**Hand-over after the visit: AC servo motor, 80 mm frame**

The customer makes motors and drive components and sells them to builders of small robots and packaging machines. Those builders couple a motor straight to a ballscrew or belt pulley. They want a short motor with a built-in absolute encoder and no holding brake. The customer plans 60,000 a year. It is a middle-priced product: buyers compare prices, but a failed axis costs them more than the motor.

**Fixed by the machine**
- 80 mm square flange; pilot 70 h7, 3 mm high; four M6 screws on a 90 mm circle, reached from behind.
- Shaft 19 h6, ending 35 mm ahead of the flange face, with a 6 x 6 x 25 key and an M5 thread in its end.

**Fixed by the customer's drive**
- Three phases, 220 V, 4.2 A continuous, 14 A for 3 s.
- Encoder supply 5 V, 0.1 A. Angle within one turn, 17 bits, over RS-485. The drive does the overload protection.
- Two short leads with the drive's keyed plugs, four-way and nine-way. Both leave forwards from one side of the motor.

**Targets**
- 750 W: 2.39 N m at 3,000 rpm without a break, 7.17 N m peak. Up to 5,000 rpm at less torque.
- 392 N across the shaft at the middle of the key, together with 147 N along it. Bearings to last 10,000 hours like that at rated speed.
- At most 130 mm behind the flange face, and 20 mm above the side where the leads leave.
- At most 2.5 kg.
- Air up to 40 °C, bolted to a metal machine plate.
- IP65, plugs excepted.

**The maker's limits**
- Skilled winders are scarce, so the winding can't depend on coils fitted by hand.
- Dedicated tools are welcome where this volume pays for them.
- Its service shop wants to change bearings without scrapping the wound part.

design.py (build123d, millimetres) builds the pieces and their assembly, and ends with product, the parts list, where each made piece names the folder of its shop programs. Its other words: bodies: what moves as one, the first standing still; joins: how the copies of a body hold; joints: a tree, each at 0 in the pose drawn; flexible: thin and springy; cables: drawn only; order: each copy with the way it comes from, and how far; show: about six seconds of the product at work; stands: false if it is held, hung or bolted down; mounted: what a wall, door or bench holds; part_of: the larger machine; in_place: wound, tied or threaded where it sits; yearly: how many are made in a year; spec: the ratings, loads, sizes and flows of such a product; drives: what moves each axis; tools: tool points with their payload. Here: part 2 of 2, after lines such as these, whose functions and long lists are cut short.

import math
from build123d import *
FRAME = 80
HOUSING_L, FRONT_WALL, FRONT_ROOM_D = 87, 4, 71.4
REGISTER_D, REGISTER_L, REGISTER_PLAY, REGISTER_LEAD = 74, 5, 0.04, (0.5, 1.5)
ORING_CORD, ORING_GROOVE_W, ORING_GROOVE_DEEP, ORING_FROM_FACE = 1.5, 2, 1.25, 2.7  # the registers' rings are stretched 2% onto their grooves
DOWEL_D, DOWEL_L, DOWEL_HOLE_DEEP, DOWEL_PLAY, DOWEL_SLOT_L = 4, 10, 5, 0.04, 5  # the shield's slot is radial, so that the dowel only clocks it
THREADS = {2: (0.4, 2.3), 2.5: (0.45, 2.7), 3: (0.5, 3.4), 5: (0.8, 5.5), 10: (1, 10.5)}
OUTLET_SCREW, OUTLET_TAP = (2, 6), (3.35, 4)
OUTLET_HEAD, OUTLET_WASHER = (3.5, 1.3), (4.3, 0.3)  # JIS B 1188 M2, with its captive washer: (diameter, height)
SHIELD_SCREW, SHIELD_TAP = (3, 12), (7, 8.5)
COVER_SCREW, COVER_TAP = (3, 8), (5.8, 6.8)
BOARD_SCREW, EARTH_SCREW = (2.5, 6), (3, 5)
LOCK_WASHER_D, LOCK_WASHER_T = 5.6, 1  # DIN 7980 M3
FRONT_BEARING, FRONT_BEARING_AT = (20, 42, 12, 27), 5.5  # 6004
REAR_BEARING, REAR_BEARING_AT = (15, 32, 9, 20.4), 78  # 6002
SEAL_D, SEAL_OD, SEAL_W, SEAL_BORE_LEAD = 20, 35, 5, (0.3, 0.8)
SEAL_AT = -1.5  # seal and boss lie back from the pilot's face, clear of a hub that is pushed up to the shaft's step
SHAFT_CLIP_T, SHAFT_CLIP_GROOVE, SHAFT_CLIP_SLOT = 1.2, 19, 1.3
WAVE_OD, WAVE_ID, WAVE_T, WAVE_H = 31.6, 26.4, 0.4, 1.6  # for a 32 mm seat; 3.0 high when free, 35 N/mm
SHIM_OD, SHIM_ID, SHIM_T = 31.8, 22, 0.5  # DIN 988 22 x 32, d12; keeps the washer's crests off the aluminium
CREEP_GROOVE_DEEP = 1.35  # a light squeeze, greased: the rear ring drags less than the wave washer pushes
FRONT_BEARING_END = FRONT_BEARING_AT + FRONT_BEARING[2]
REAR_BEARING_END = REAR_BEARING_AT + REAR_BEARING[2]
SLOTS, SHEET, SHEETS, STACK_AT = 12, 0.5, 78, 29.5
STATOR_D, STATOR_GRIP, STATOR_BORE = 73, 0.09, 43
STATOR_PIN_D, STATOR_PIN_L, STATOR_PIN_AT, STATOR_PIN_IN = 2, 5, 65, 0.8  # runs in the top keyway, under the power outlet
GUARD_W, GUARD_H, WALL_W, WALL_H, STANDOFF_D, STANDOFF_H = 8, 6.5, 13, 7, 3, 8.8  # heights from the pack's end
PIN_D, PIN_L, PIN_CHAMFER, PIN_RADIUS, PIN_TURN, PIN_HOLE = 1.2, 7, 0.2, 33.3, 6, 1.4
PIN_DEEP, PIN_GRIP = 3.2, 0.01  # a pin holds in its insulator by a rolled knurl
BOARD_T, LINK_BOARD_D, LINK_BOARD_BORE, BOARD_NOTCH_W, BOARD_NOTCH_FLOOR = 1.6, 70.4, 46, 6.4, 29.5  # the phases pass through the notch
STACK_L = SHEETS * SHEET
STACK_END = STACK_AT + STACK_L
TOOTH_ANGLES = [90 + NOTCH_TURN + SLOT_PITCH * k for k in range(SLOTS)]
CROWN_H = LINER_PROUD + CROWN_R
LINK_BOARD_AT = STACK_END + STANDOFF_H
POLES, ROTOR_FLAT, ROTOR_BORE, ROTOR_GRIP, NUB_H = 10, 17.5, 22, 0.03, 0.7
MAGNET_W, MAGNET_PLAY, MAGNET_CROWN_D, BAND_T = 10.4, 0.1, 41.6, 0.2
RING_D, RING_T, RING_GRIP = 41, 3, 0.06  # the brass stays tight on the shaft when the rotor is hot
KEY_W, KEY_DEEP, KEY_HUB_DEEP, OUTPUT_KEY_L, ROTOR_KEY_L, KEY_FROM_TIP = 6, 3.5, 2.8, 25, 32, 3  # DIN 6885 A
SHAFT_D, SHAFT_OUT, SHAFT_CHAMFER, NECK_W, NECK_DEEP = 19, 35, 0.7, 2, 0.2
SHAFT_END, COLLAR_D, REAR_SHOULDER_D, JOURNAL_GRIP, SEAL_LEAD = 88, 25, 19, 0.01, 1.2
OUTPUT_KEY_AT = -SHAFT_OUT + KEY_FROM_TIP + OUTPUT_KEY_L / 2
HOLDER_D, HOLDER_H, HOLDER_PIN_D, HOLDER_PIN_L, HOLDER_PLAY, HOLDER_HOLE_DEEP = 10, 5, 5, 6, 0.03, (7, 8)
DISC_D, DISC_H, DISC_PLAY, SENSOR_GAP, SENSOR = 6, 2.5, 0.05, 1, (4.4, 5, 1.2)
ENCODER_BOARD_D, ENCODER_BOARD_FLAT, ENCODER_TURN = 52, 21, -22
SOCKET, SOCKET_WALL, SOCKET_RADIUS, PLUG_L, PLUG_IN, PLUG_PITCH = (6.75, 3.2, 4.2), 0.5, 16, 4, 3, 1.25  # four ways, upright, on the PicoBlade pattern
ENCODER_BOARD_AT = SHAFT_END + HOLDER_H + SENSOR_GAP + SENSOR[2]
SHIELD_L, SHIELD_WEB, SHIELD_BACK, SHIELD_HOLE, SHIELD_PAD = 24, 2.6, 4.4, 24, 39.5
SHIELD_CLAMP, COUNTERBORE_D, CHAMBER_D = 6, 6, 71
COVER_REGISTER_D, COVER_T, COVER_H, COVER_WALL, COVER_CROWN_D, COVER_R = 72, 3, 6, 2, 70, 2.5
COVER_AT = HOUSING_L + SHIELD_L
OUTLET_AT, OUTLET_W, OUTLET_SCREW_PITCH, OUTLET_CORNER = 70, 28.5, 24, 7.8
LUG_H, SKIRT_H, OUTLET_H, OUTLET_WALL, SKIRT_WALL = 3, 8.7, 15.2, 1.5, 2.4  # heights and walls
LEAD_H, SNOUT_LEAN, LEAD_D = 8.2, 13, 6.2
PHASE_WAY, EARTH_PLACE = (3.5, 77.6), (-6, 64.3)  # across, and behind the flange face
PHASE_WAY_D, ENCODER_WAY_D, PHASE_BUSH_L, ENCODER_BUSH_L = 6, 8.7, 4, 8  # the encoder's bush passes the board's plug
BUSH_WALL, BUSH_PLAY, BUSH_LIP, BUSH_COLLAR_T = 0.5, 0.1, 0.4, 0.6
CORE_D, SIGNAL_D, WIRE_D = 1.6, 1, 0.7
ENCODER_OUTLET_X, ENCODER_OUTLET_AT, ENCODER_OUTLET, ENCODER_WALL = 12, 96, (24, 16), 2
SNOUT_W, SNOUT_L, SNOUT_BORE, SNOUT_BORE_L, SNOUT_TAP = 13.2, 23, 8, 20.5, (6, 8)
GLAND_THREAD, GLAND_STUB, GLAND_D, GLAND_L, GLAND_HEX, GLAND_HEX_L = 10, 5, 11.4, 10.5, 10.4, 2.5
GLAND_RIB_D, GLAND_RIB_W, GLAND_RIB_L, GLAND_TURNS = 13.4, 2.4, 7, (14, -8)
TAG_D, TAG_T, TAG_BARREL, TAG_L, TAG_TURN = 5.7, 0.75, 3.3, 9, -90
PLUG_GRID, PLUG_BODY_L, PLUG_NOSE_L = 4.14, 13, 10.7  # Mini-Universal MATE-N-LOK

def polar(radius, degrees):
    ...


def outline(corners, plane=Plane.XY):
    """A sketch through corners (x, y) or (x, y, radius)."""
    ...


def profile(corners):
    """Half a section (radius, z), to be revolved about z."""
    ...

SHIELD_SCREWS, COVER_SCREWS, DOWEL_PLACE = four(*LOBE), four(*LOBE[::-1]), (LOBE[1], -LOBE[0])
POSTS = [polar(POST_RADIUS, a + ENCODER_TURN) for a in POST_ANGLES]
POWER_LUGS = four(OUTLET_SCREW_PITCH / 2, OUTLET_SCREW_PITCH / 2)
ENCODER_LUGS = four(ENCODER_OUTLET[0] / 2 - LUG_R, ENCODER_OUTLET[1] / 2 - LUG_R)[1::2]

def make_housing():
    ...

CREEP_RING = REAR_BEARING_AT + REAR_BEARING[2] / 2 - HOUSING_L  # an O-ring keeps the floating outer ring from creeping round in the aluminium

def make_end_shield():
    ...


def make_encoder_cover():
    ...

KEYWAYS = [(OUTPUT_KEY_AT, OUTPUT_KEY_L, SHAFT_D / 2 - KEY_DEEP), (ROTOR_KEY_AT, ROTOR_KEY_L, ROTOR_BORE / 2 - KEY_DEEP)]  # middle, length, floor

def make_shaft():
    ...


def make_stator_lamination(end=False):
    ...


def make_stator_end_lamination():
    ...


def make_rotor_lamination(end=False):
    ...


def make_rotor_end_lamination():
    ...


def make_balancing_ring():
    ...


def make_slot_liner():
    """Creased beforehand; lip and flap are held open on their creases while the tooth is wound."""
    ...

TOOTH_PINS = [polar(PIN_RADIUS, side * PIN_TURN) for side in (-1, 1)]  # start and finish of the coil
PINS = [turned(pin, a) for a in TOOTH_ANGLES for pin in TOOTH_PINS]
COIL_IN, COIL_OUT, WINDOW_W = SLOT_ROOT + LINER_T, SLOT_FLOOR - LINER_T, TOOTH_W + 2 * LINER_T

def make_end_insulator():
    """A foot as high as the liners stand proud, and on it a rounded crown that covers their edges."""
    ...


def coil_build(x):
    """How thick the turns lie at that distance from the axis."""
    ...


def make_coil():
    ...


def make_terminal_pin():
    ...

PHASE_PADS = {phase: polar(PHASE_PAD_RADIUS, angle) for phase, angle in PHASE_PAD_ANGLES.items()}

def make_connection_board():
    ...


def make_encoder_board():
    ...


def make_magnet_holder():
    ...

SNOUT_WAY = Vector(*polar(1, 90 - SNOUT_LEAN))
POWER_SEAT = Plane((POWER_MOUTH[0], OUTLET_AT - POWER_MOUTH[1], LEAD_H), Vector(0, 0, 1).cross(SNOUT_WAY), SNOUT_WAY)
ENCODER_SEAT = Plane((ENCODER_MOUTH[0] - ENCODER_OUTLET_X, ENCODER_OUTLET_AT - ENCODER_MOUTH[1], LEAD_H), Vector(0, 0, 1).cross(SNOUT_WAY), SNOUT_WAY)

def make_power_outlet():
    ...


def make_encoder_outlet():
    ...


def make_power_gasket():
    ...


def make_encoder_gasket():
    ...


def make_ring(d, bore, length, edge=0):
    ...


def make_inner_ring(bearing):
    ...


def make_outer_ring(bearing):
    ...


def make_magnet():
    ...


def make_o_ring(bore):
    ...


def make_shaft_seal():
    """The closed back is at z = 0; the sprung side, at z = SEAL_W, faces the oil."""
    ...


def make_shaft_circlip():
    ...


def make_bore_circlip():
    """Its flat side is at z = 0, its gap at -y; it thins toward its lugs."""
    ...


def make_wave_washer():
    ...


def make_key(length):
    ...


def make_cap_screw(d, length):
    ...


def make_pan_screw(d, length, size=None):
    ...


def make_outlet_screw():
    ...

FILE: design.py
def make_gland():
    barrel = GLAND_L - GLAND_HEX_L
    with BuildPart() as gland:
        revolve(profile([(0, -GLAND_STUB), (GLAND_THREAD / 2, -GLAND_STUB), (GLAND_THREAD / 2, 0), (GLAND_D / 2, 0), (GLAND_D / 2, barrel), (0, barrel)]), Axis.Z)
        with BuildSketch(Plane.XY.offset(barrel)):
            RegularPolygon(GLAND_HEX / 2, 6, major_radius=False)
        extrude(amount=GLAND_HEX_L)
        with BuildSketch(Plane.XY.offset(barrel)):
            with PolarLocations(0, 3, 90):
                RectangleRounded(GLAND_RIB_D, GLAND_RIB_W, 0.4)
        extrude(amount=-GLAND_RIB_L)
        Hole(LEAD_D / 2 + 0.05)
    return gland.part


def make_earth_terminal():
    with BuildPart() as terminal:
        with BuildSketch():
            Circle(TAG_D / 2)
            Rectangle(TAG_L / 2 + 0.5, 0.85 * TAG_BARREL, align=(Align.MIN, Align.CENTER))
            Circle(EARTH_SCREW[0] / 2 + 0.1, mode=Mode.SUBTRACT)
        extrude(amount=TAG_T)
        with BuildSketch(Plane.YZ.offset(TAG_L / 2)):
            with Locations((0, TAG_BARREL / 2)):
                Circle(TAG_BARREL / 2)
                Circle(TAG_BARREL / 2 - TAG_T, mode=Mode.SUBTRACT)
        extrude(amount=TAG_L / 2)
    return terminal.part


def make_lock_washer():
    with BuildPart() as washer:
        add(make_ring(LOCK_WASHER_D, LOCK_WASHER_D - 2 * LOCK_WASHER_T, LOCK_WASHER_T))
        with Locations(Location((-LOCK_WASHER_D / 2, 0, LOCK_WASHER_T / 2), (30, 0, 0))):
            Box(LOCK_WASHER_D / 2, 0.2, 4 * LOCK_WASHER_T, mode=Mode.SUBTRACT)
    return washer.part


def make_bush(way, length):
    r = (way - BUSH_PLAY) / 2
    with BuildPart() as bush:
        revolve(profile([(r - BUSH_WALL, BUSH_COLLAR_T, 0.4), (r + BUSH_LIP, BUSH_COLLAR_T), (r + BUSH_LIP, 0), (r, 0), (r, 0.3 - length),
                         (r - 0.2, -length), (r - BUSH_WALL, -length)]), Axis.Z)
    return bush.part


def make_angle_sensor():
    with BuildPart() as chip:
        Box(*SENSOR, align=(Align.CENTER, Align.CENTER, Align.MAX))
        with Locations((0, 0, -0.15)):
            with GridLocations(SENSOR[0] + 1, 0.65, 2, 8):
                Box(1, 0.25, 0.3)
    return chip.part


def board_plug_section(play):
    """The plug's face, with the rib that keys it."""
    with BuildSketch() as face:
        Rectangle(SOCKET[0] - 2 * SOCKET_WALL - play, SOCKET[1] - 2 * SOCKET_WALL - play)
        Rectangle(2 * PLUG_PITCH - play, SOCKET[1] / 2, align=(Align.CENTER, Align.MIN))
    return face.sketch


def make_board_socket():
    with BuildPart() as socket:
        Box(*SOCKET, align=(Align.CENTER, Align.CENTER, Align.MIN))
        extrude(Plane.XY.offset(SOCKET[2]) * board_plug_section(0), amount=-PLUG_IN, mode=Mode.SUBTRACT)
    return socket.part


def make_board_plug():
    with BuildPart() as plug:
        extrude(board_plug_section(0.04), amount=PLUG_IN)
        with Locations((0, 0, PLUG_IN)):
            Box(*SOCKET[:2], PLUG_L - PLUG_IN, align=(Align.CENTER, Align.CENTER, Align.MIN))
    return plug.part


def lead_plug_width(rows):
    return rows * PLUG_GRID + 1.5


def make_lead_plug(rows):
    width = lead_plug_width(rows)
    with BuildPart() as plug:
        Box(width, PLUG_BODY_L, width, align=(Align.CENTER, Align.MIN, Align.MIN))
        nose = Plane((0, PLUG_BODY_L, width / 2), (-1, 0, 0), (0, 1, 0))
        with BuildSketch(nose):
            with GridLocations(PLUG_GRID, PLUG_GRID, rows, rows):
                RectangleRounded(3.4, 3.4, 1.2)
            with Locations(((rows - 1) * PLUG_GRID / 2,) * 2):
                Rectangle(3.4, 3.4)  # one square sleeve keys it
            with GridLocations(PLUG_GRID, PLUG_GRID, rows, rows):
                Circle(1.1, mode=Mode.SUBTRACT)
        extrude(amount=PLUG_NOSE_L)
        latch = [(3, 4), (19, 2.8), (19, 2), (16.5, 0.6), (16.5, 1.8), (11, 2), (11, 0), (9, 0), (9, 2.2), (3, 3)]
        extrude(outline([(y, width + z) for y, z in latch], Plane.YZ), amount=1.7, both=True)
    return plug.part


# Places: the motor lies on its side, the shaft along +y
AXIS_H = FRAME / 2
MOTOR = Location((0, 0, AXIS_H), (90, 0, 0))
FLIP = Rot(180, 0, 0)
POWER_OUTLET = Pos(0, -OUTLET_AT, FRAME)
ENCODER_OUTLET_PLACE = Pos(ENCODER_OUTLET_X, -ENCODER_OUTLET_AT, AXIS_H + SHIELD_PAD)
POWER_GLAND, ENCODER_GLAND = POWER_OUTLET * POWER_SEAT.location, ENCODER_OUTLET_PLACE * ENCODER_SEAT.location
ENCODER_BOARD = MOTOR * Pos(0, 0, ENCODER_BOARD_AT) * Rot(0, 0, ENCODER_TURN)
BOARD_SOCKET = ENCODER_BOARD * Pos(0, SOCKET_RADIUS, BOARD_T)
EARTH = Pos(EARTH_PLACE[0], -EARTH_PLACE[1], FRAME) * Rot(0, 0, TAG_TURN)
PHASE_BUSH, ENCODER_BUSH = Pos(PHASE_WAY[0], -PHASE_WAY[1], FRAME), ENCODER_OUTLET_PLACE
POWER_PLUG, ENCODER_PLUG = Location((-17, 168, 0), (0, 0, 55)), Location((4, 196, 0), (0, 0, 80))


def at(station, x=0, y=0):
    return MOTOR * Pos(x, y, station)


def on_tooth(station, angle):
    return at(station) * Rot(0, 0, angle)


def keyway_place(middle, length, floor):
    return MOTOR * Plane((0, -floor, middle), (0, 0, 1), (0, -1, 0)).location


if __name__ == "__main__":
    stator_lamination, rotor_lamination, magnet, coil = make_stator_lamination(), make_rotor_lamination(), make_magnet(), make_coil()
    liner, insulator, pin, ring, gland = make_slot_liner(), make_end_insulator(), make_terminal_pin(), make_balancing_ring(), make_gland()
    shield_screw, cover_screw = make_cap_screw(*SHIELD_SCREW), make_cap_screw(*COVER_SCREW)
    outlet_screw, board_screw = make_outlet_screw(), make_pan_screw(*BOARD_SCREW)
    stator_end_lamination = make_stator_end_lamination()
    assembly = Compound(children=[
        MOTOR * make_housing(),  # Housing-1
        at(HOUSING_L) * make_end_shield(),  # End shield-1
        at(COVER_AT) * make_encoder_cover(),  # Encoder cover-1
        at(HOUSING_L - DOWEL_HOLE_DEEP, *DOWEL_PLACE) * make_ring(DOWEL_D, 0, DOWEL_L, DOWEL_D / 10),  # Dowel-1
        at(HOUSING_L - ORING_FROM_FACE) * make_o_ring(REGISTER_D - 2 * ORING_GROOVE_DEEP),  # Shield O-ring-1
        at(COVER_AT - ORING_FROM_FACE) * make_o_ring(COVER_REGISTER_D - 2 * ORING_GROOVE_DEEP),  # Cover O-ring-1
        at(HOUSING_L + CREEP_RING) * make_o_ring(REAR_BEARING[1] + 2 * (CREEP_GROOVE_DEEP - ORING_CORD)),  # Bearing O-ring-1
        *[at(HOUSING_L + SHIELD_CLAMP, x, y) * shield_screw for x, y in SHIELD_SCREWS],  # Shield screw
        *[at(COVER_AT + COVER_T, x, y) * cover_screw for x, y in COVER_SCREWS],  # Cover screw
        *[on_tooth(STACK_AT + k * SHEET, a) * stator_lamination for a in TOOTH_ANGLES for k in range(SHEETS - 1)],  # Stator lamination
        *[on_tooth(STACK_END - SHEET, a) * stator_end_lamination for a in TOOTH_ANGLES],  # Stator end lamination
        *[on_tooth(STACK_AT + STACK_L / 2, a) * side * liner for a in TOOTH_ANGLES for side in (Location(), FLIP)],  # Slot liner
        *[on_tooth(station, a) * side * insulator for a in TOOTH_ANGLES for station, side in ((STACK_AT, FLIP), (STACK_END, Location()))],  # End insulator
        *[on_tooth(STACK_AT + STACK_L / 2, a) * coil for a in TOOTH_ANGLES],  # Coil
        *[at(STACK_END + WALL_H - PIN_DEEP, x, y) * pin for x, y in PINS],  # Terminal pin
        Pos(0, -STATOR_PIN_AT, AXIS_H + STATOR_D / 2 - STATOR_PIN_IN) * make_ring(STATOR_PIN_D, 0, STATOR_PIN_L, STATOR_PIN_D / 10),  # Stator pin-1
        at(LINK_BOARD_AT) * make_connection_board(),  # Connection board-1
        MOTOR * make_shaft(),  # Shaft-1
        keyway_place(*KEYWAYS[0]) * make_key(OUTPUT_KEY_L),  # Output key-1
        keyway_place(*KEYWAYS[1]) * make_key(ROTOR_KEY_L),  # Rotor key-1
        *[at(STACK_AT + k * SHEET) * rotor_lamination for k in range(SHEETS - 1)],  # Rotor lamination
        at(STACK_END - SHEET) * make_rotor_end_lamination(),  # Rotor end lamination-1
        at(STACK_AT) * FLIP * ring,  # Balancing ring-1
        at(STACK_END + RING_T) * FLIP * ring,  # Balancing ring-2
        *[at(STACK_AT) * Rot(0, 0, k * 360 / POLES) * magnet for k in range(POLES)],  # Rotor magnet
        at(STACK_AT) * make_ring(MAGNET_CROWN_D + 2 * BAND_T, MAGNET_CROWN_D, STACK_L),  # Rotor band-1
        at(FRONT_BEARING_AT) * make_outer_ring(FRONT_BEARING),  # Front bearing outer ring-1
        at(FRONT_BEARING_AT) * make_inner_ring(FRONT_BEARING),  # Front bearing inner ring-1
        at(REAR_BEARING_AT) * make_outer_ring(REAR_BEARING),  # Rear bearing outer ring-1
        at(REAR_BEARING_AT) * make_inner_ring(REAR_BEARING),  # Rear bearing inner ring-1
        at(FRONT_BEARING_END) * make_bore_circlip(),  # Bore circlip-1
        at(FRONT_BEARING_AT - SHAFT_CLIP_T) * make_shaft_circlip(),  # Shaft circlip-1
        at(REAR_BEARING_END) * make_wave_washer(),  # Wave washer-1
        at(REAR_BEARING_END + WAVE_H) * make_ring(SHIM_OD, SHIM_ID, SHIM_T),  # Shim-1
        at(SEAL_AT + SEAL_W) * FLIP * make_shaft_seal(),  # Shaft seal-1
        at(SHAFT_END) * make_magnet_holder(),  # Magnet holder-1
        at(SHAFT_END + HOLDER_H - DISC_H) * make_ring(DISC_D, 0, DISC_H, 0.2),  # Encoder magnet-1
        ENCODER_BOARD * make_encoder_board(),  # Encoder board-1
        ENCODER_BOARD * make_angle_sensor(),  # Angle sensor-1
        BOARD_SOCKET * make_board_socket(),  # Board socket-1
        BOARD_SOCKET * Pos(0, 0, SOCKET[2] - PLUG_IN) * make_board_plug(),  # Board plug-1
        *[at(ENCODER_BOARD_AT + BOARD_T, x, y) * board_screw for x, y in POSTS],  # Board screw
        EARTH * make_earth_terminal(),  # Earth terminal-1
        EARTH * Pos(0, 0, TAG_T) * make_lock_washer(),  # Lock washer-1
        EARTH * Pos(0, 0, TAG_T + LOCK_WASHER_T) * make_pan_screw(*EARTH_SCREW),  # Earth screw-1
        PHASE_BUSH * make_bush(PHASE_WAY_D, PHASE_BUSH_L),  # Phase bush-1
        ENCODER_BUSH * make_bush(ENCODER_WAY_D, ENCODER_BUSH_L),  # Encoder bush-1
        POWER_OUTLET * make_power_gasket(),  # Power gasket-1
        POWER_OUTLET * make_power_outlet(),  # Power outlet-1
        ENCODER_OUTLET_PLACE * make_encoder_gasket(),  # Encoder gasket-1
        ENCODER_OUTLET_PLACE * make_encoder_outlet(),  # Encoder outlet-1
        *[POWER_OUTLET * Pos(x, y, LUG_H) * outlet_screw for x, y in POWER_LUGS],  # Outlet screw
        *[ENCODER_OUTLET_PLACE * Pos(x, y, LUG_H) * outlet_screw for x, y in ENCODER_LUGS],  # Outlet screw
        *[seat * Rot(0, 0, turn) * gland for seat, turn in zip((POWER_GLAND, ENCODER_GLAND), GLAND_TURNS)],  # Cable gland
        POWER_PLUG * make_lead_plug(2),  # Power plug-1
        ENCODER_PLUG * make_lead_plug(3),  # Encoder plug-1
    ])


def copies(name, count):
    return [f"{name}-{k + 1}" for k in range(count)]


def spot(place, point, way=None):
    """A point of a cable, and its direction there, given in a piece's own coordinates."""
    origin = (place * Pos(*point)).position
    return ["frame", list(origin), *([list((place * Pos(*Vector(point) + Vector(way).normalized())).position - origin)] if way else [])]


def wire(d, finish, *points):
    return {"d": d, "finish": finish, "through": list(points)}


WORLD, IN, DOWN = Location(), (0, 0, -1), (0, 0, -1)
JACKET_END = -GLAND_STUB + 1
POWER_RUN = [(7, -29.5, 88.5), (12, -19.5, 89), (18, -8, 89), (24.5, 3, 88.5), (33, 20, 85), (38.5, 41, 78), (45, 66, 69), (45.5, 90, 59), (41, 109, 49), (27.5, 127, 38), (13, 141, 28), (-1, 155, 14)]
ENCODER_RUN = [(32, -36, 88), (37.5, -20, 88.5), (41, 1, 88), (45.5, 29, 86), (49, 57, 82), (49.5, 83, 79), (44, 118, 74), (41, 147, 61), (37, 171, 38), (26, 188, 15)]


def lead(gland, run, plug, rows):
    return wire(LEAD_D, "black rubber", spot(gland, (0, 0, JACKET_END), (0, 0, 1)), spot(gland, (0, 0, GLAND_L + 1), (0, 0, 1)),
                *[spot(WORLD, p) for p in run], spot(plug, (0, 0, lead_plug_width(rows) / 2), (0, 1, 0)))


BEND = 3.1 * CORE_D  # radius of the power cores' bends
# Each core's place in the jacket and in the bush, and where it leaves the board's notch: (radius, degrees)
PHASE_LAY = {"V": ((0, 1.2), (-0.6, -1.4), (32.4, 88)), "U": ((0, -1.2), (0, 0.3), (30.6, 83.5)), "W": ((-1.2, 0), (1.5, -0.3), (30.5, 78.5))}


def phase_core(phase, colour):
    """From the jacket's end through the housing's bush and the board's notch to the phase's pad."""
    lay, (x, y), notch = PHASE_LAY[phase]
    high, lying = LEAD_H + lay[1], LINK_BOARD_AT + BOARD_T + CORE_D / 2 + 0.05
    return wire(CORE_D, colour, spot(POWER_GLAND, (*lay, JACKET_END), IN), spot(PHASE_BUSH, (x, y + BEND, high), (0, -1, 0)),
                spot(PHASE_BUSH, (x, y, high - BEND), DOWN), spot(PHASE_BUSH, (x, y, 1 - PHASE_BUSH_L), DOWN),
                spot(MOTOR, (*polar(*notch), lying)), spot(MOTOR, (*PHASE_PADS[phase], lying)))


def earth_core():
    """Along the hood's roof and back under itself to its tag: it has 12 mm of slack, and comes taut long after the phases."""
    low = TAG_BARREL / 2
    return wire(CORE_D, "green plastic", spot(POWER_GLAND, (1.2, 0, JACKET_END), IN), spot(POWER_GLAND, (1.6, 0.2, JACKET_END - 4)),
                spot(EARTH, (TAG_L, 0, low + 2 * BEND), (1, 0, 0)), spot(EARTH, (TAG_L + BEND, 0, low + BEND), DOWN), spot(EARTH, (TAG_L, 0, low), (-1, 0, 0)))


def encoder_core(way, colour):
    """From the jacket's end along the snout and through the shield's bush, then in a service loop behind the board to its way of the plug."""
    x, back, loop = PLUG_PITCH * (way - 1.5), SOCKET[2] - PLUG_IN + PLUG_L, 3.2 * SIGNAL_D
    low, high = back + loop, back + 3 * loop
    return wire(SIGNAL_D, colour, spot(ENCODER_GLAND, (-x, 0, JACKET_END), IN), spot(ENCODER_GLAND, (0.6 - x, 0, 5 - SNOUT_BORE_L), (0.15, 0, -1)),
                spot(ENCODER_BUSH, (x, 0, 0), DOWN), spot(ENCODER_BUSH, (x, 0, 1 - ENCODER_BUSH_L), DOWN),
                spot(BOARD_SOCKET, (x, 3 * loop, low), (0, -0.4, 1)), spot(BOARD_SOCKET, (x, 0, high), (0, -1, 0)),
                spot(BOARD_SOCKET, (x, -4 * loop, high), (0, -1, 0)), spot(BOARD_SOCKET, (x, -5 * loop, high - loop), IN),
                spot(BOARD_SOCKET, (x, -4 * loop, low), (0, 1, 0)), spot(BOARD_SOCKET, (x, -loop, low), (0, 1, 0)), spot(BOARD_SOCKET, (x, 0, back), IN))


def coil_ends(angle):
    """Start and finish of a coil, wrapped on their pins between the insulator's wall and the board."""
    tooth, x = on_tooth(STACK_END, angle), COIL_OUT - 2
    return [wire(WIRE_D, "copper", spot(tooth, (x, y, CROWN_H + coil_build(x))), spot(tooth, (pin - PIN_D / 2, y, (WALL_H + STANDOFF_H) / 2))) for pin, y in TOOTH_PINS]


def per_tooth(name, count):
    names = copies(name, SLOTS * count)
    return [names[k * count:(k + 1) * count] for k in range(SLOTS)]


PACKS = [sheets + end for sheets, end in zip(per_tooth("Stator lamination", SHEETS - 1), per_tooth("Stator end lamination", 1))]
ROTOR_SHEETS = [*copies("Rotor lamination", SHEETS - 1), "Rotor end lamination-1"]
LINERS, INSULATORS, TERMINAL_PINS = per_tooth("Slot liner", 2), per_tooth("End insulator", 2), per_tooth("Terminal pin", 2)
COILS, MAGNETS = copies("Coil", SLOTS), copies("Rotor magnet", POLES)
FRONT, REAR, ABOVE, BELOW = [0, 1, 0], [0, -1, 0], [0, 0, 1], [0, 0, -1]


def put(names, way, travel):
    return {"put": [names] if isinstance(names, str) else names, "from": list(way), "travel": travel}


def stacked(name, sheets):
    """A pack as the die delivers it: each stroke presses a sheet onto the pegs of the last."""
    return {"group": name, "steps": [{"put": sheets[:1]}, *[put(sheet, REAR, 2) for sheet in sheets[1:]]]}


def wound_tooth(k):
    """A tooth is wound by itself, open on all sides."""
    side = Plane(on_tooth(0, TOOTH_ANGLES[k])).y_dir
    return {"group": f"tooth {k + 1}", "steps": [
        {"put": [f"@pack {k + 1}"]}, put(INSULATORS[k][0], FRONT, 10), put(INSULATORS[k][1], REAR, 10), put(TERMINAL_PINS[k], REAR, 10),
        put(LINERS[k][0], side, 10), put(LINERS[k][1], -side, 10), {"put": [COILS[k]], "in_place": "wound"}]}


def made(folder, material, finish):
    return {"folder": folder, "material": material, "finish": finish}


def bought(name, material, finish, grams, **more):
    return {"bought": name, "material": material, "finish": finish, "grams": grams, **more}


product = {
    "name": "AC servo motor, 80 mm frame, 750 W",
    "yearly": 60000,
    "pieces": {
        "Housing": made("housing", "aluminium A380", "#242427 paint"),
        "End shield": made("end_shield", "aluminium A380", "#242427 paint"),
        "Encoder cover": made("encoder_cover", "aluminium A380", "#242427 paint"),
        "Shaft": made("shaft", "steel C45", "bright steel"),
        "Stator lamination": made("stator_lamination", "electrical steel M400-50A", "grey steel"),
        "Stator end lamination": made("stator_end_lamination", "electrical steel M400-50A", "grey steel"),
        "Rotor lamination": made("rotor_lamination", "electrical steel M400-50A", "grey steel"),
        "Rotor end lamination": made("rotor_end_lamination", "electrical steel M400-50A", "grey steel"),
        "Balancing ring": made("balancing_ring", "brass C360", "brass"),
        "End insulator": made("end_insulator", "PPS-GF40", "#cdbb94 plastic"),
        "Slot liner": {**made("slot_liner", "PET", "white plastic"), "flexible": True},
        "Terminal pin": made("terminal_pin", "brass C260", "tin"),
        "Connection board": made("connection_board", "FR4", "green plastic"),
        "Encoder board": made("encoder_board", "FR4", "green plastic"),
        "Magnet holder": made("magnet_holder", "brass C360", "brass"),
        "Power outlet": made("power_outlet", "PBT-GF30 V0", "#303032 plastic"),
        "Encoder outlet": made("encoder_outlet", "PBT-GF30 V0", "#303032 plastic"),
        "Power gasket": made("power_gasket", "silicone", "black rubber"),
        "Encoder gasket": made("encoder_gasket", "silicone", "black rubber"),
        "Coil": bought("enamelled copper wire 0.71 mm, grade 2, 180 C, for inverter duty, 46 turns wound on the tooth", "copper", "copper", 18.5),
        "Rotor magnet": bought("NdFeB segment magnet N45SH 39 x 10.4 x 3.3", "NdFeB", "nickel", 9.3),
        "Rotor band": bought("glass-fibre banding tape 0.2 mm, resin impregnated", "glass fibre", "#c9b46a plastic", 1.8),
        "Encoder magnet": bought("NdFeB disc magnet 6 x 2.5, magnetised across", "NdFeB", "nickel", 0.5),
        "Front bearing outer ring": {"bought": "BEARING 6004", "grams": 46},
        "Front bearing inner ring": {"bought": "BEARING 6004", "grams": 23},
        "Rear bearing outer ring": {"bought": "BEARING 6002", "grams": 20},
        "Rear bearing inner ring": {"bought": "BEARING 6002", "grams": 10},
        "Shaft seal": bought("rotary shaft seal 20 x 35 x 5, type AS, fkm", "rubber", "black rubber", 7),
        "Shaft circlip": bought("shaft circlip DIN 471 20 x 1.2, groove 19 x 1.3", "spring steel", "blackened spring steel", 1.3),
        "Bore circlip": bought("bore circlip, bevelled 15 degrees, 42 x 1.6, groove 45.4 x 1.3", "spring steel", "blackened spring steel", 5),
        "Wave washer": bought("wave spring washer for bearing 6201, 31.6 x 26.4 x 0.4, 50 N", "spring steel", "bright steel", 0.7, flexible=True),
        "Shim": bought("shim ring 22 x 32 x 0.5, steel, DIN 988", "spring steel", "bright steel", 1.6),
        "Output key": bought("parallel key DIN6885 A 6 x 6 x 25, steel C45", "steel C45", "bright steel", 6.7),
        "Rotor key": bought("parallel key DIN6885 A 6 x 6 x 32, steel C45", "steel C45", "bright steel", 8.7),
        # The O-rings go in greased, and are drawn as they lie in their grooves
        "Shield O-ring": {"bought": "ORING 70x1.5", "material": "rubber FKM"},
        "Cover O-ring": {"bought": "ORING 68x1.5", "material": "rubber FKM"},
        "Bearing O-ring": {"bought": "ORING 32x1.5", "material": "rubber FKM"},
        "Dowel": {"bought": "ISO2338 4x10"},
        "Stator pin": {"bought": "ISO2338 2x5"},
        # All screws but the earth screw go in with thread locker, the glands with thread sealant
        "Shield screw": {"bought": "ISO4762 M3x12"},
        "Cover screw": {"bought": "ISO4762 M3x8"},
        "Board screw": {"bought": "ISO7045 M2.5x6"},
        "Earth screw": {"bought": "ISO7045 M3x5"},
        "Lock washer": bought("spring lock washer M3, DIN 7980, square section, 3.1 x 5.6 x 1", "zinc steel", "zinc steel", 0.1),
        "Outlet screw": bought("pan head screw M2 x 6 with captive washer, JIS B 1188, cross recess", "stainless steel", "bright steel", 0.25,
                               threads=[{"male": True, "d": OUTLET_SCREW[0], "pitch": THREADS[OUTLET_SCREW[0]][0], "from": [0, 0, 0], "to": [0, 0, OUTLET_WASHER[1] - OUTLET_SCREW[1]]}]),
        "Earth terminal": bought("crimp ring terminal M3, bare, 0.5-1.5 mm2", "copper, tinned", "tin", 0.4),
        "Phase bush": bought("insulating collar bush, nylon, 4.9 x 5.9 x 4", "pa66", "natural white nylon", 0.07),
        "Encoder bush": bought("insulating collar bush, nylon, 7.6 x 8.6 x 8", "pa66", "natural white nylon", 0.14),
        "Cable gland": bought("cable gland M10 x 1, polyamide, ribbed cap nut, for 4 to 6.5 mm, IP67", "pa66", "#28282a plastic", 1.5,
                              threads=[{"male": True, "d": GLAND_THREAD, "pitch": THREADS[GLAND_THREAD][0], "from": [0, 0, 0], "to": [0, 0, -GLAND_STUB]}]),
        "Angle sensor": bought("magnetic angle sensor MT6835, TSSOP-16, 3.3 V, 125 C", "epoxy", "black plastic", 0.06),
        "Board socket": bought("board socket 1.25 mm, upright, 4 ways, 1 A, gold contacts, 125 C", "LCP", "white plastic", 0.1),
        "Board plug": bought("crimp plug 1.25 mm, 4 ways, 1 A, keyed, gold contacts, 125 C", "LCP", "white plastic", 0.1),
        "Power plug": bought("plug Mini-Universal MATE-N-LOK 172167, 4 ways, 600 V 9.5 A, keyed", "pa66", "white plastic", 2.5),
        "Encoder plug": bought("plug Mini-Universal MATE-N-LOK 172169, 9 ways, keyed", "pa66", "white plastic", 4),
    },
    "bodies": {
        "frame": ["Housing-1"],
        "rotor": ["Shaft-1", "Output key-1", "Rotor key-1", *ROTOR_SHEETS, *copies("Balancing ring", 2), *MAGNETS, "Rotor band-1",
                  "Front bearing inner ring-1", "Rear bearing inner ring-1", "Shaft circlip-1", "Magnet holder-1", "Encoder magnet-1"],
    },
    "joins": [
        # The interlocks grip by the die's clearance, and are drawn at their nominal size
        *[[a, b, "press"] for pack in (*PACKS, ROTOR_SHEETS) for a, b in zip(pack, pack[1:])],
        *[[LINERS[k - 1][0], LINERS[k][1], "glue"] for k in range(SLOTS)],
        # The ring is shrunk in at 150 C on retaining compound, and about 0.03 of its grip is left at 105 C; the pin clocks it and bars it from turning
        *[[pack[SHEETS // 2], "Housing-1", "glue"] for pack in PACKS],
        # The rotor's pack is pressed on in one stroke, and the fit only centres it: the key carries the torque, the rings hold it endwise
        *[[sheet, "Shaft-1", "press"] for sheet in ROTOR_SHEETS],
        *[[end, sheet, "glue"] for ends, pack in zip(INSULATORS, PACKS) for end, sheet in zip(ends, (pack[0], pack[-1]))],
        *[[liner, coil, "glue"] for pair, coil in zip(LINERS, COILS) for liner in pair],
        *[[coil, end, "tie"] for ends, coil in zip(INSULATORS, COILS) for end in ends],
        *[[pin, ends[1], "press"] for pair, ends in zip(TERMINAL_PINS, INSULATORS) for pin in pair],
        *[[pin, "Connection board-1", "solder"] for pair in TERMINAL_PINS for pin in pair],
        *[[magnet, holder, "glue"] for magnet in MAGNETS for holder in ("Rotor band-1", *copies("Balancing ring", 2))],
        *[[name, "Shaft-1", "press"] for name in (*copies("Balancing ring", 2), "Front bearing inner ring-1", "Rear bearing inner ring-1")],
        # Above 70 C the aluminium lets go of the front ring: retaining compound fills that play, and the bevelled circlip leaves it no end play
        # Circlip and bearing both pass the stator's bore, so the bearing can be changed once the rotor is out
        ["Front bearing outer ring-1", "Housing-1", "press"], ["Bore circlip-1", "Housing-1", "snap"], ["Shaft circlip-1", "Shaft-1", "snap"],
        # Keys (P9), dowels (m6) and seal (rubber case, 0.25 over) grip by their standards' fits, and are drawn at their nominal sizes
        ["Output key-1", "Shaft-1", "press"], ["Rotor key-1", "Shaft-1", "press"], ["Dowel-1", "Housing-1", "press"], ["Stator pin-1", "Housing-1", "press"], ["Shaft seal-1", "Housing-1", "press"],
        # The O-ring only drags on the rear outer ring, which slides along its seat under the wave washer
        ["Bearing O-ring-1", "Rear bearing outer ring-1", "press"],
        # Retaining compound holds the encoder's magnet and its holder, silicone the bushes
        ["Magnet holder-1", "Shaft-1", "glue"], ["Encoder magnet-1", "Magnet holder-1", "glue"], ["Phase bush-1", "Housing-1", "glue"], ["Encoder bush-1", "End shield-1", "glue"],
        ["Angle sensor-1", "Encoder board-1", "solder"], ["Board socket-1", "Encoder board-1", "solder"],
        ["Board plug-1", "Board socket-1", "press"],  # it holds by its contacts and its friction lock
    ],
    "joints": [{"name": "shaft", "type": "hinge", "on": "frame", "moves": "rotor", "at": [0, 0, AXIS_H], "axis": [0, 1, 0]}],
    # 184 turns and 0.91 ohm a phase, magnets at 110 C: 2.60 N m at the drive's 4.2 A, 7.9 N m at 14 A as the teeth saturate; 38 V between lines at 1000 rpm
    # At rated load in air of 40 C it loses 95 W: the frame reaches 105 C, the winding 135 C and the encoder 110 C
    "drives": [{"joint": "shaft", "by": ["Coil-1", "Rotor magnet-1"], "rated": 2.39, "peak": 7.17, "speed": 18000, "brake": False}],
    "tools": [{"on": "Shaft-1", "at": [0, -OUTPUT_KEY_AT, AXIS_H], "payload_kg": 40}],
    "stands": False, "mounted": ["Housing-1"], "part_of": "servo axis of a robot or machine",
    # Power: the servo drive in its cabinet gives three phases, 220 V, 4.2 A rated and 14 A for 3 s; it holds the fuse and the overload model,
    #   which keeps the r.m.s. current in plug, cores and tracks at 4.2 A, and it cuts the phases at a stop.
    #   Power plug, 4 x 0.75 mm2, U V W to the connection board, pins, coils and star point; earth to its own screw in the housing.
    # Encoder: the drive gives 5 V, 0.1 A, and reads the angle over RS-485.
    #   Encoder plug, 2 x 2 x 0.14 mm2, board plug; the board makes its own 3.3 V. There is no brake, fan or stop button.
    #   All of the board's parts bear 125 C, and its controller reports its own temperature to the drive, which trips at 120 C.
    #   The lead's screen is earthed through the plug, at the drive; it and the plugs' contacts are not drawn
    "cables": [
        lead(POWER_GLAND, POWER_RUN, POWER_PLUG, 2),
        lead(ENCODER_GLAND, ENCODER_RUN, ENCODER_PLUG, 3),
        phase_core("V", "white plastic"), phase_core("U", "red plastic"), phase_core("W", "black plastic"), earth_core(),
        *[encoder_core(way, f"{colour} plastic") for way, colour in enumerate(("red", "black", "blue", "yellow"))],
        *[end for angle in TOOTH_ANGLES for end in coil_ends(angle)],
    ],
    "order": [
        *[stacked(f"pack {k + 1}", pack) for k, pack in enumerate(PACKS)], stacked("rotor pack", ROTOR_SHEETS),
        *[wound_tooth(k) for k in range(SLOTS)],
        # All teeth are wound alike and the board sets their senses, so it is right in each of the twelve ways that it fits; its notch then marks the top
        {"group": "stator", "steps": [{"put": ["@tooth 1"]}, *[put(f"@tooth {k + 1}", REAR, 60) for k in range(1, SLOTS)], put("Connection board-1", REAR, 10)]},
        # The front balancing ring goes on at 200 C, clear of the pack's seat
        {"group": "rotor", "steps": [
            {"put": ["Shaft-1"]}, put("Balancing ring-1", REAR, 65), put("Rotor key-1", BELOW, 10), put("@rotor pack", REAR, 60),
            put(MAGNETS, REAR, 60), put("Balancing ring-2", REAR, 25), {"put": ["Rotor band-1"], "in_place": "wound"},
            put(["Rear bearing inner ring-1", "Rear bearing outer ring-1"], REAR, 15)]},
        {"group": "shield", "steps": [{"put": ["End shield-1"]}, put("Shield O-ring-1", FRONT, 15), put("Shim-1", FRONT, 15), put("Wave washer-1", FRONT, 15), put("Bearing O-ring-1", FRONT, 10)]},

        {"group": "encoder", "steps": [{"put": ["Encoder board-1"]}, put("Angle sensor-1", FRONT, 5), put("Board socket-1", REAR, 10)]},
        {"group": "cover", "steps": [{"put": ["Encoder cover-1"]}, put("Cover O-ring-1", FRONT, 10)]},
        {"group": "power outlet", "steps": [{"put": ["Power outlet-1"]}, put("Cable gland-1", SNOUT_WAY, 10)]},
        {"group": "encoder outlet", "steps": [{"put": ["Encoder outlet-1"]}, put("Cable gland-2", SNOUT_WAY, 10)]},
        {"put": ["Housing-1"]}, put("Dowel-1", REAR, 10), put("Stator pin-1", ABOVE, 10),
        put(["Front bearing outer ring-1", "Front bearing inner ring-1"], REAR, 85), put("Bore circlip-1", REAR, 75),
        put("@stator", REAR, 70),
        # Each lead comes with its outlet threaded on and slid back, the gland loose. The phases are soldered and the earth is screwed down in the open;
        # then the outlet is slid home and screwed on, and the gland is tightened
        put("Phase bush-1", ABOVE, 10), put("Power gasket-1", ABOVE, 10), put("Earth terminal-1", ABOVE, 10), put("Lock washer-1", ABOVE, 10), put("Earth screw-1", ABOVE, 10),
        put("@power outlet", ABOVE, 20), put(copies("Outlet screw", 4), ABOVE, 20), put("Power plug-1", ABOVE, 20),
        # The rotor goes in between two centres, which hold it against the magnets' pull, while a sleeve backs the front inner ring; both centre holes are still free
        put("@rotor", REAR, 130), put("Shaft circlip-1", FRONT, 45), put("Shaft seal-1", FRONT, 45),
        put("@shield", REAR, 25), put(copies("Shield screw", 4), REAR, 35), put("Magnet holder-1", REAR, 35), put("Encoder magnet-1", REAR, 25),
        put("@encoder", REAR, 25), put(copies("Board screw", 3), REAR, 25),
        # The encoder's lead comes with both plugs on; the small one passes the bush, and 60 mm of core let it be held outside the chamber
        put("Encoder bush-1", ABOVE, 12), put("Encoder gasket-1", ABOVE, 10), put("@encoder outlet", ABOVE, 20), put(copies("Outlet screw", 6)[4:], ABOVE, 20),
        put("Board plug-1", REAR, 20), put("Encoder plug-1", ABOVE, 20), put("@cover", REAR, 10), put(copies("Cover screw", 4), REAR, 12), put("Output key-1", BELOW, 10),
    ],
    "show": [{"move": {"shaft": 180}, "seconds": 1}, {"move": {"shaft": 90}, "seconds": 0.7}, {"move": {"shaft": 1080}, "seconds": 2.5, "steady": True}, {"move": {"shaft": 0}, "seconds": 2}],
    "spec": {
        "grams": 2150,
        "volts": 220, "watts": 750, "ip": 65,
        "mates": [["Housing-1", "PCD 90"]],
        "loads": [{"on": "Shaft-1", "newtons": 392, "way": [0, 0, -1], "at": [0, -OUTPUT_KEY_AT, AXIS_H]},
                  {"on": "Shaft-1", "newtons": 147, "way": [0, -1, 0], "at": [0, SHAFT_OUT, AXIS_H]},
                  {"joint": "shaft", "newton_metres": 7.17}],
    },
}
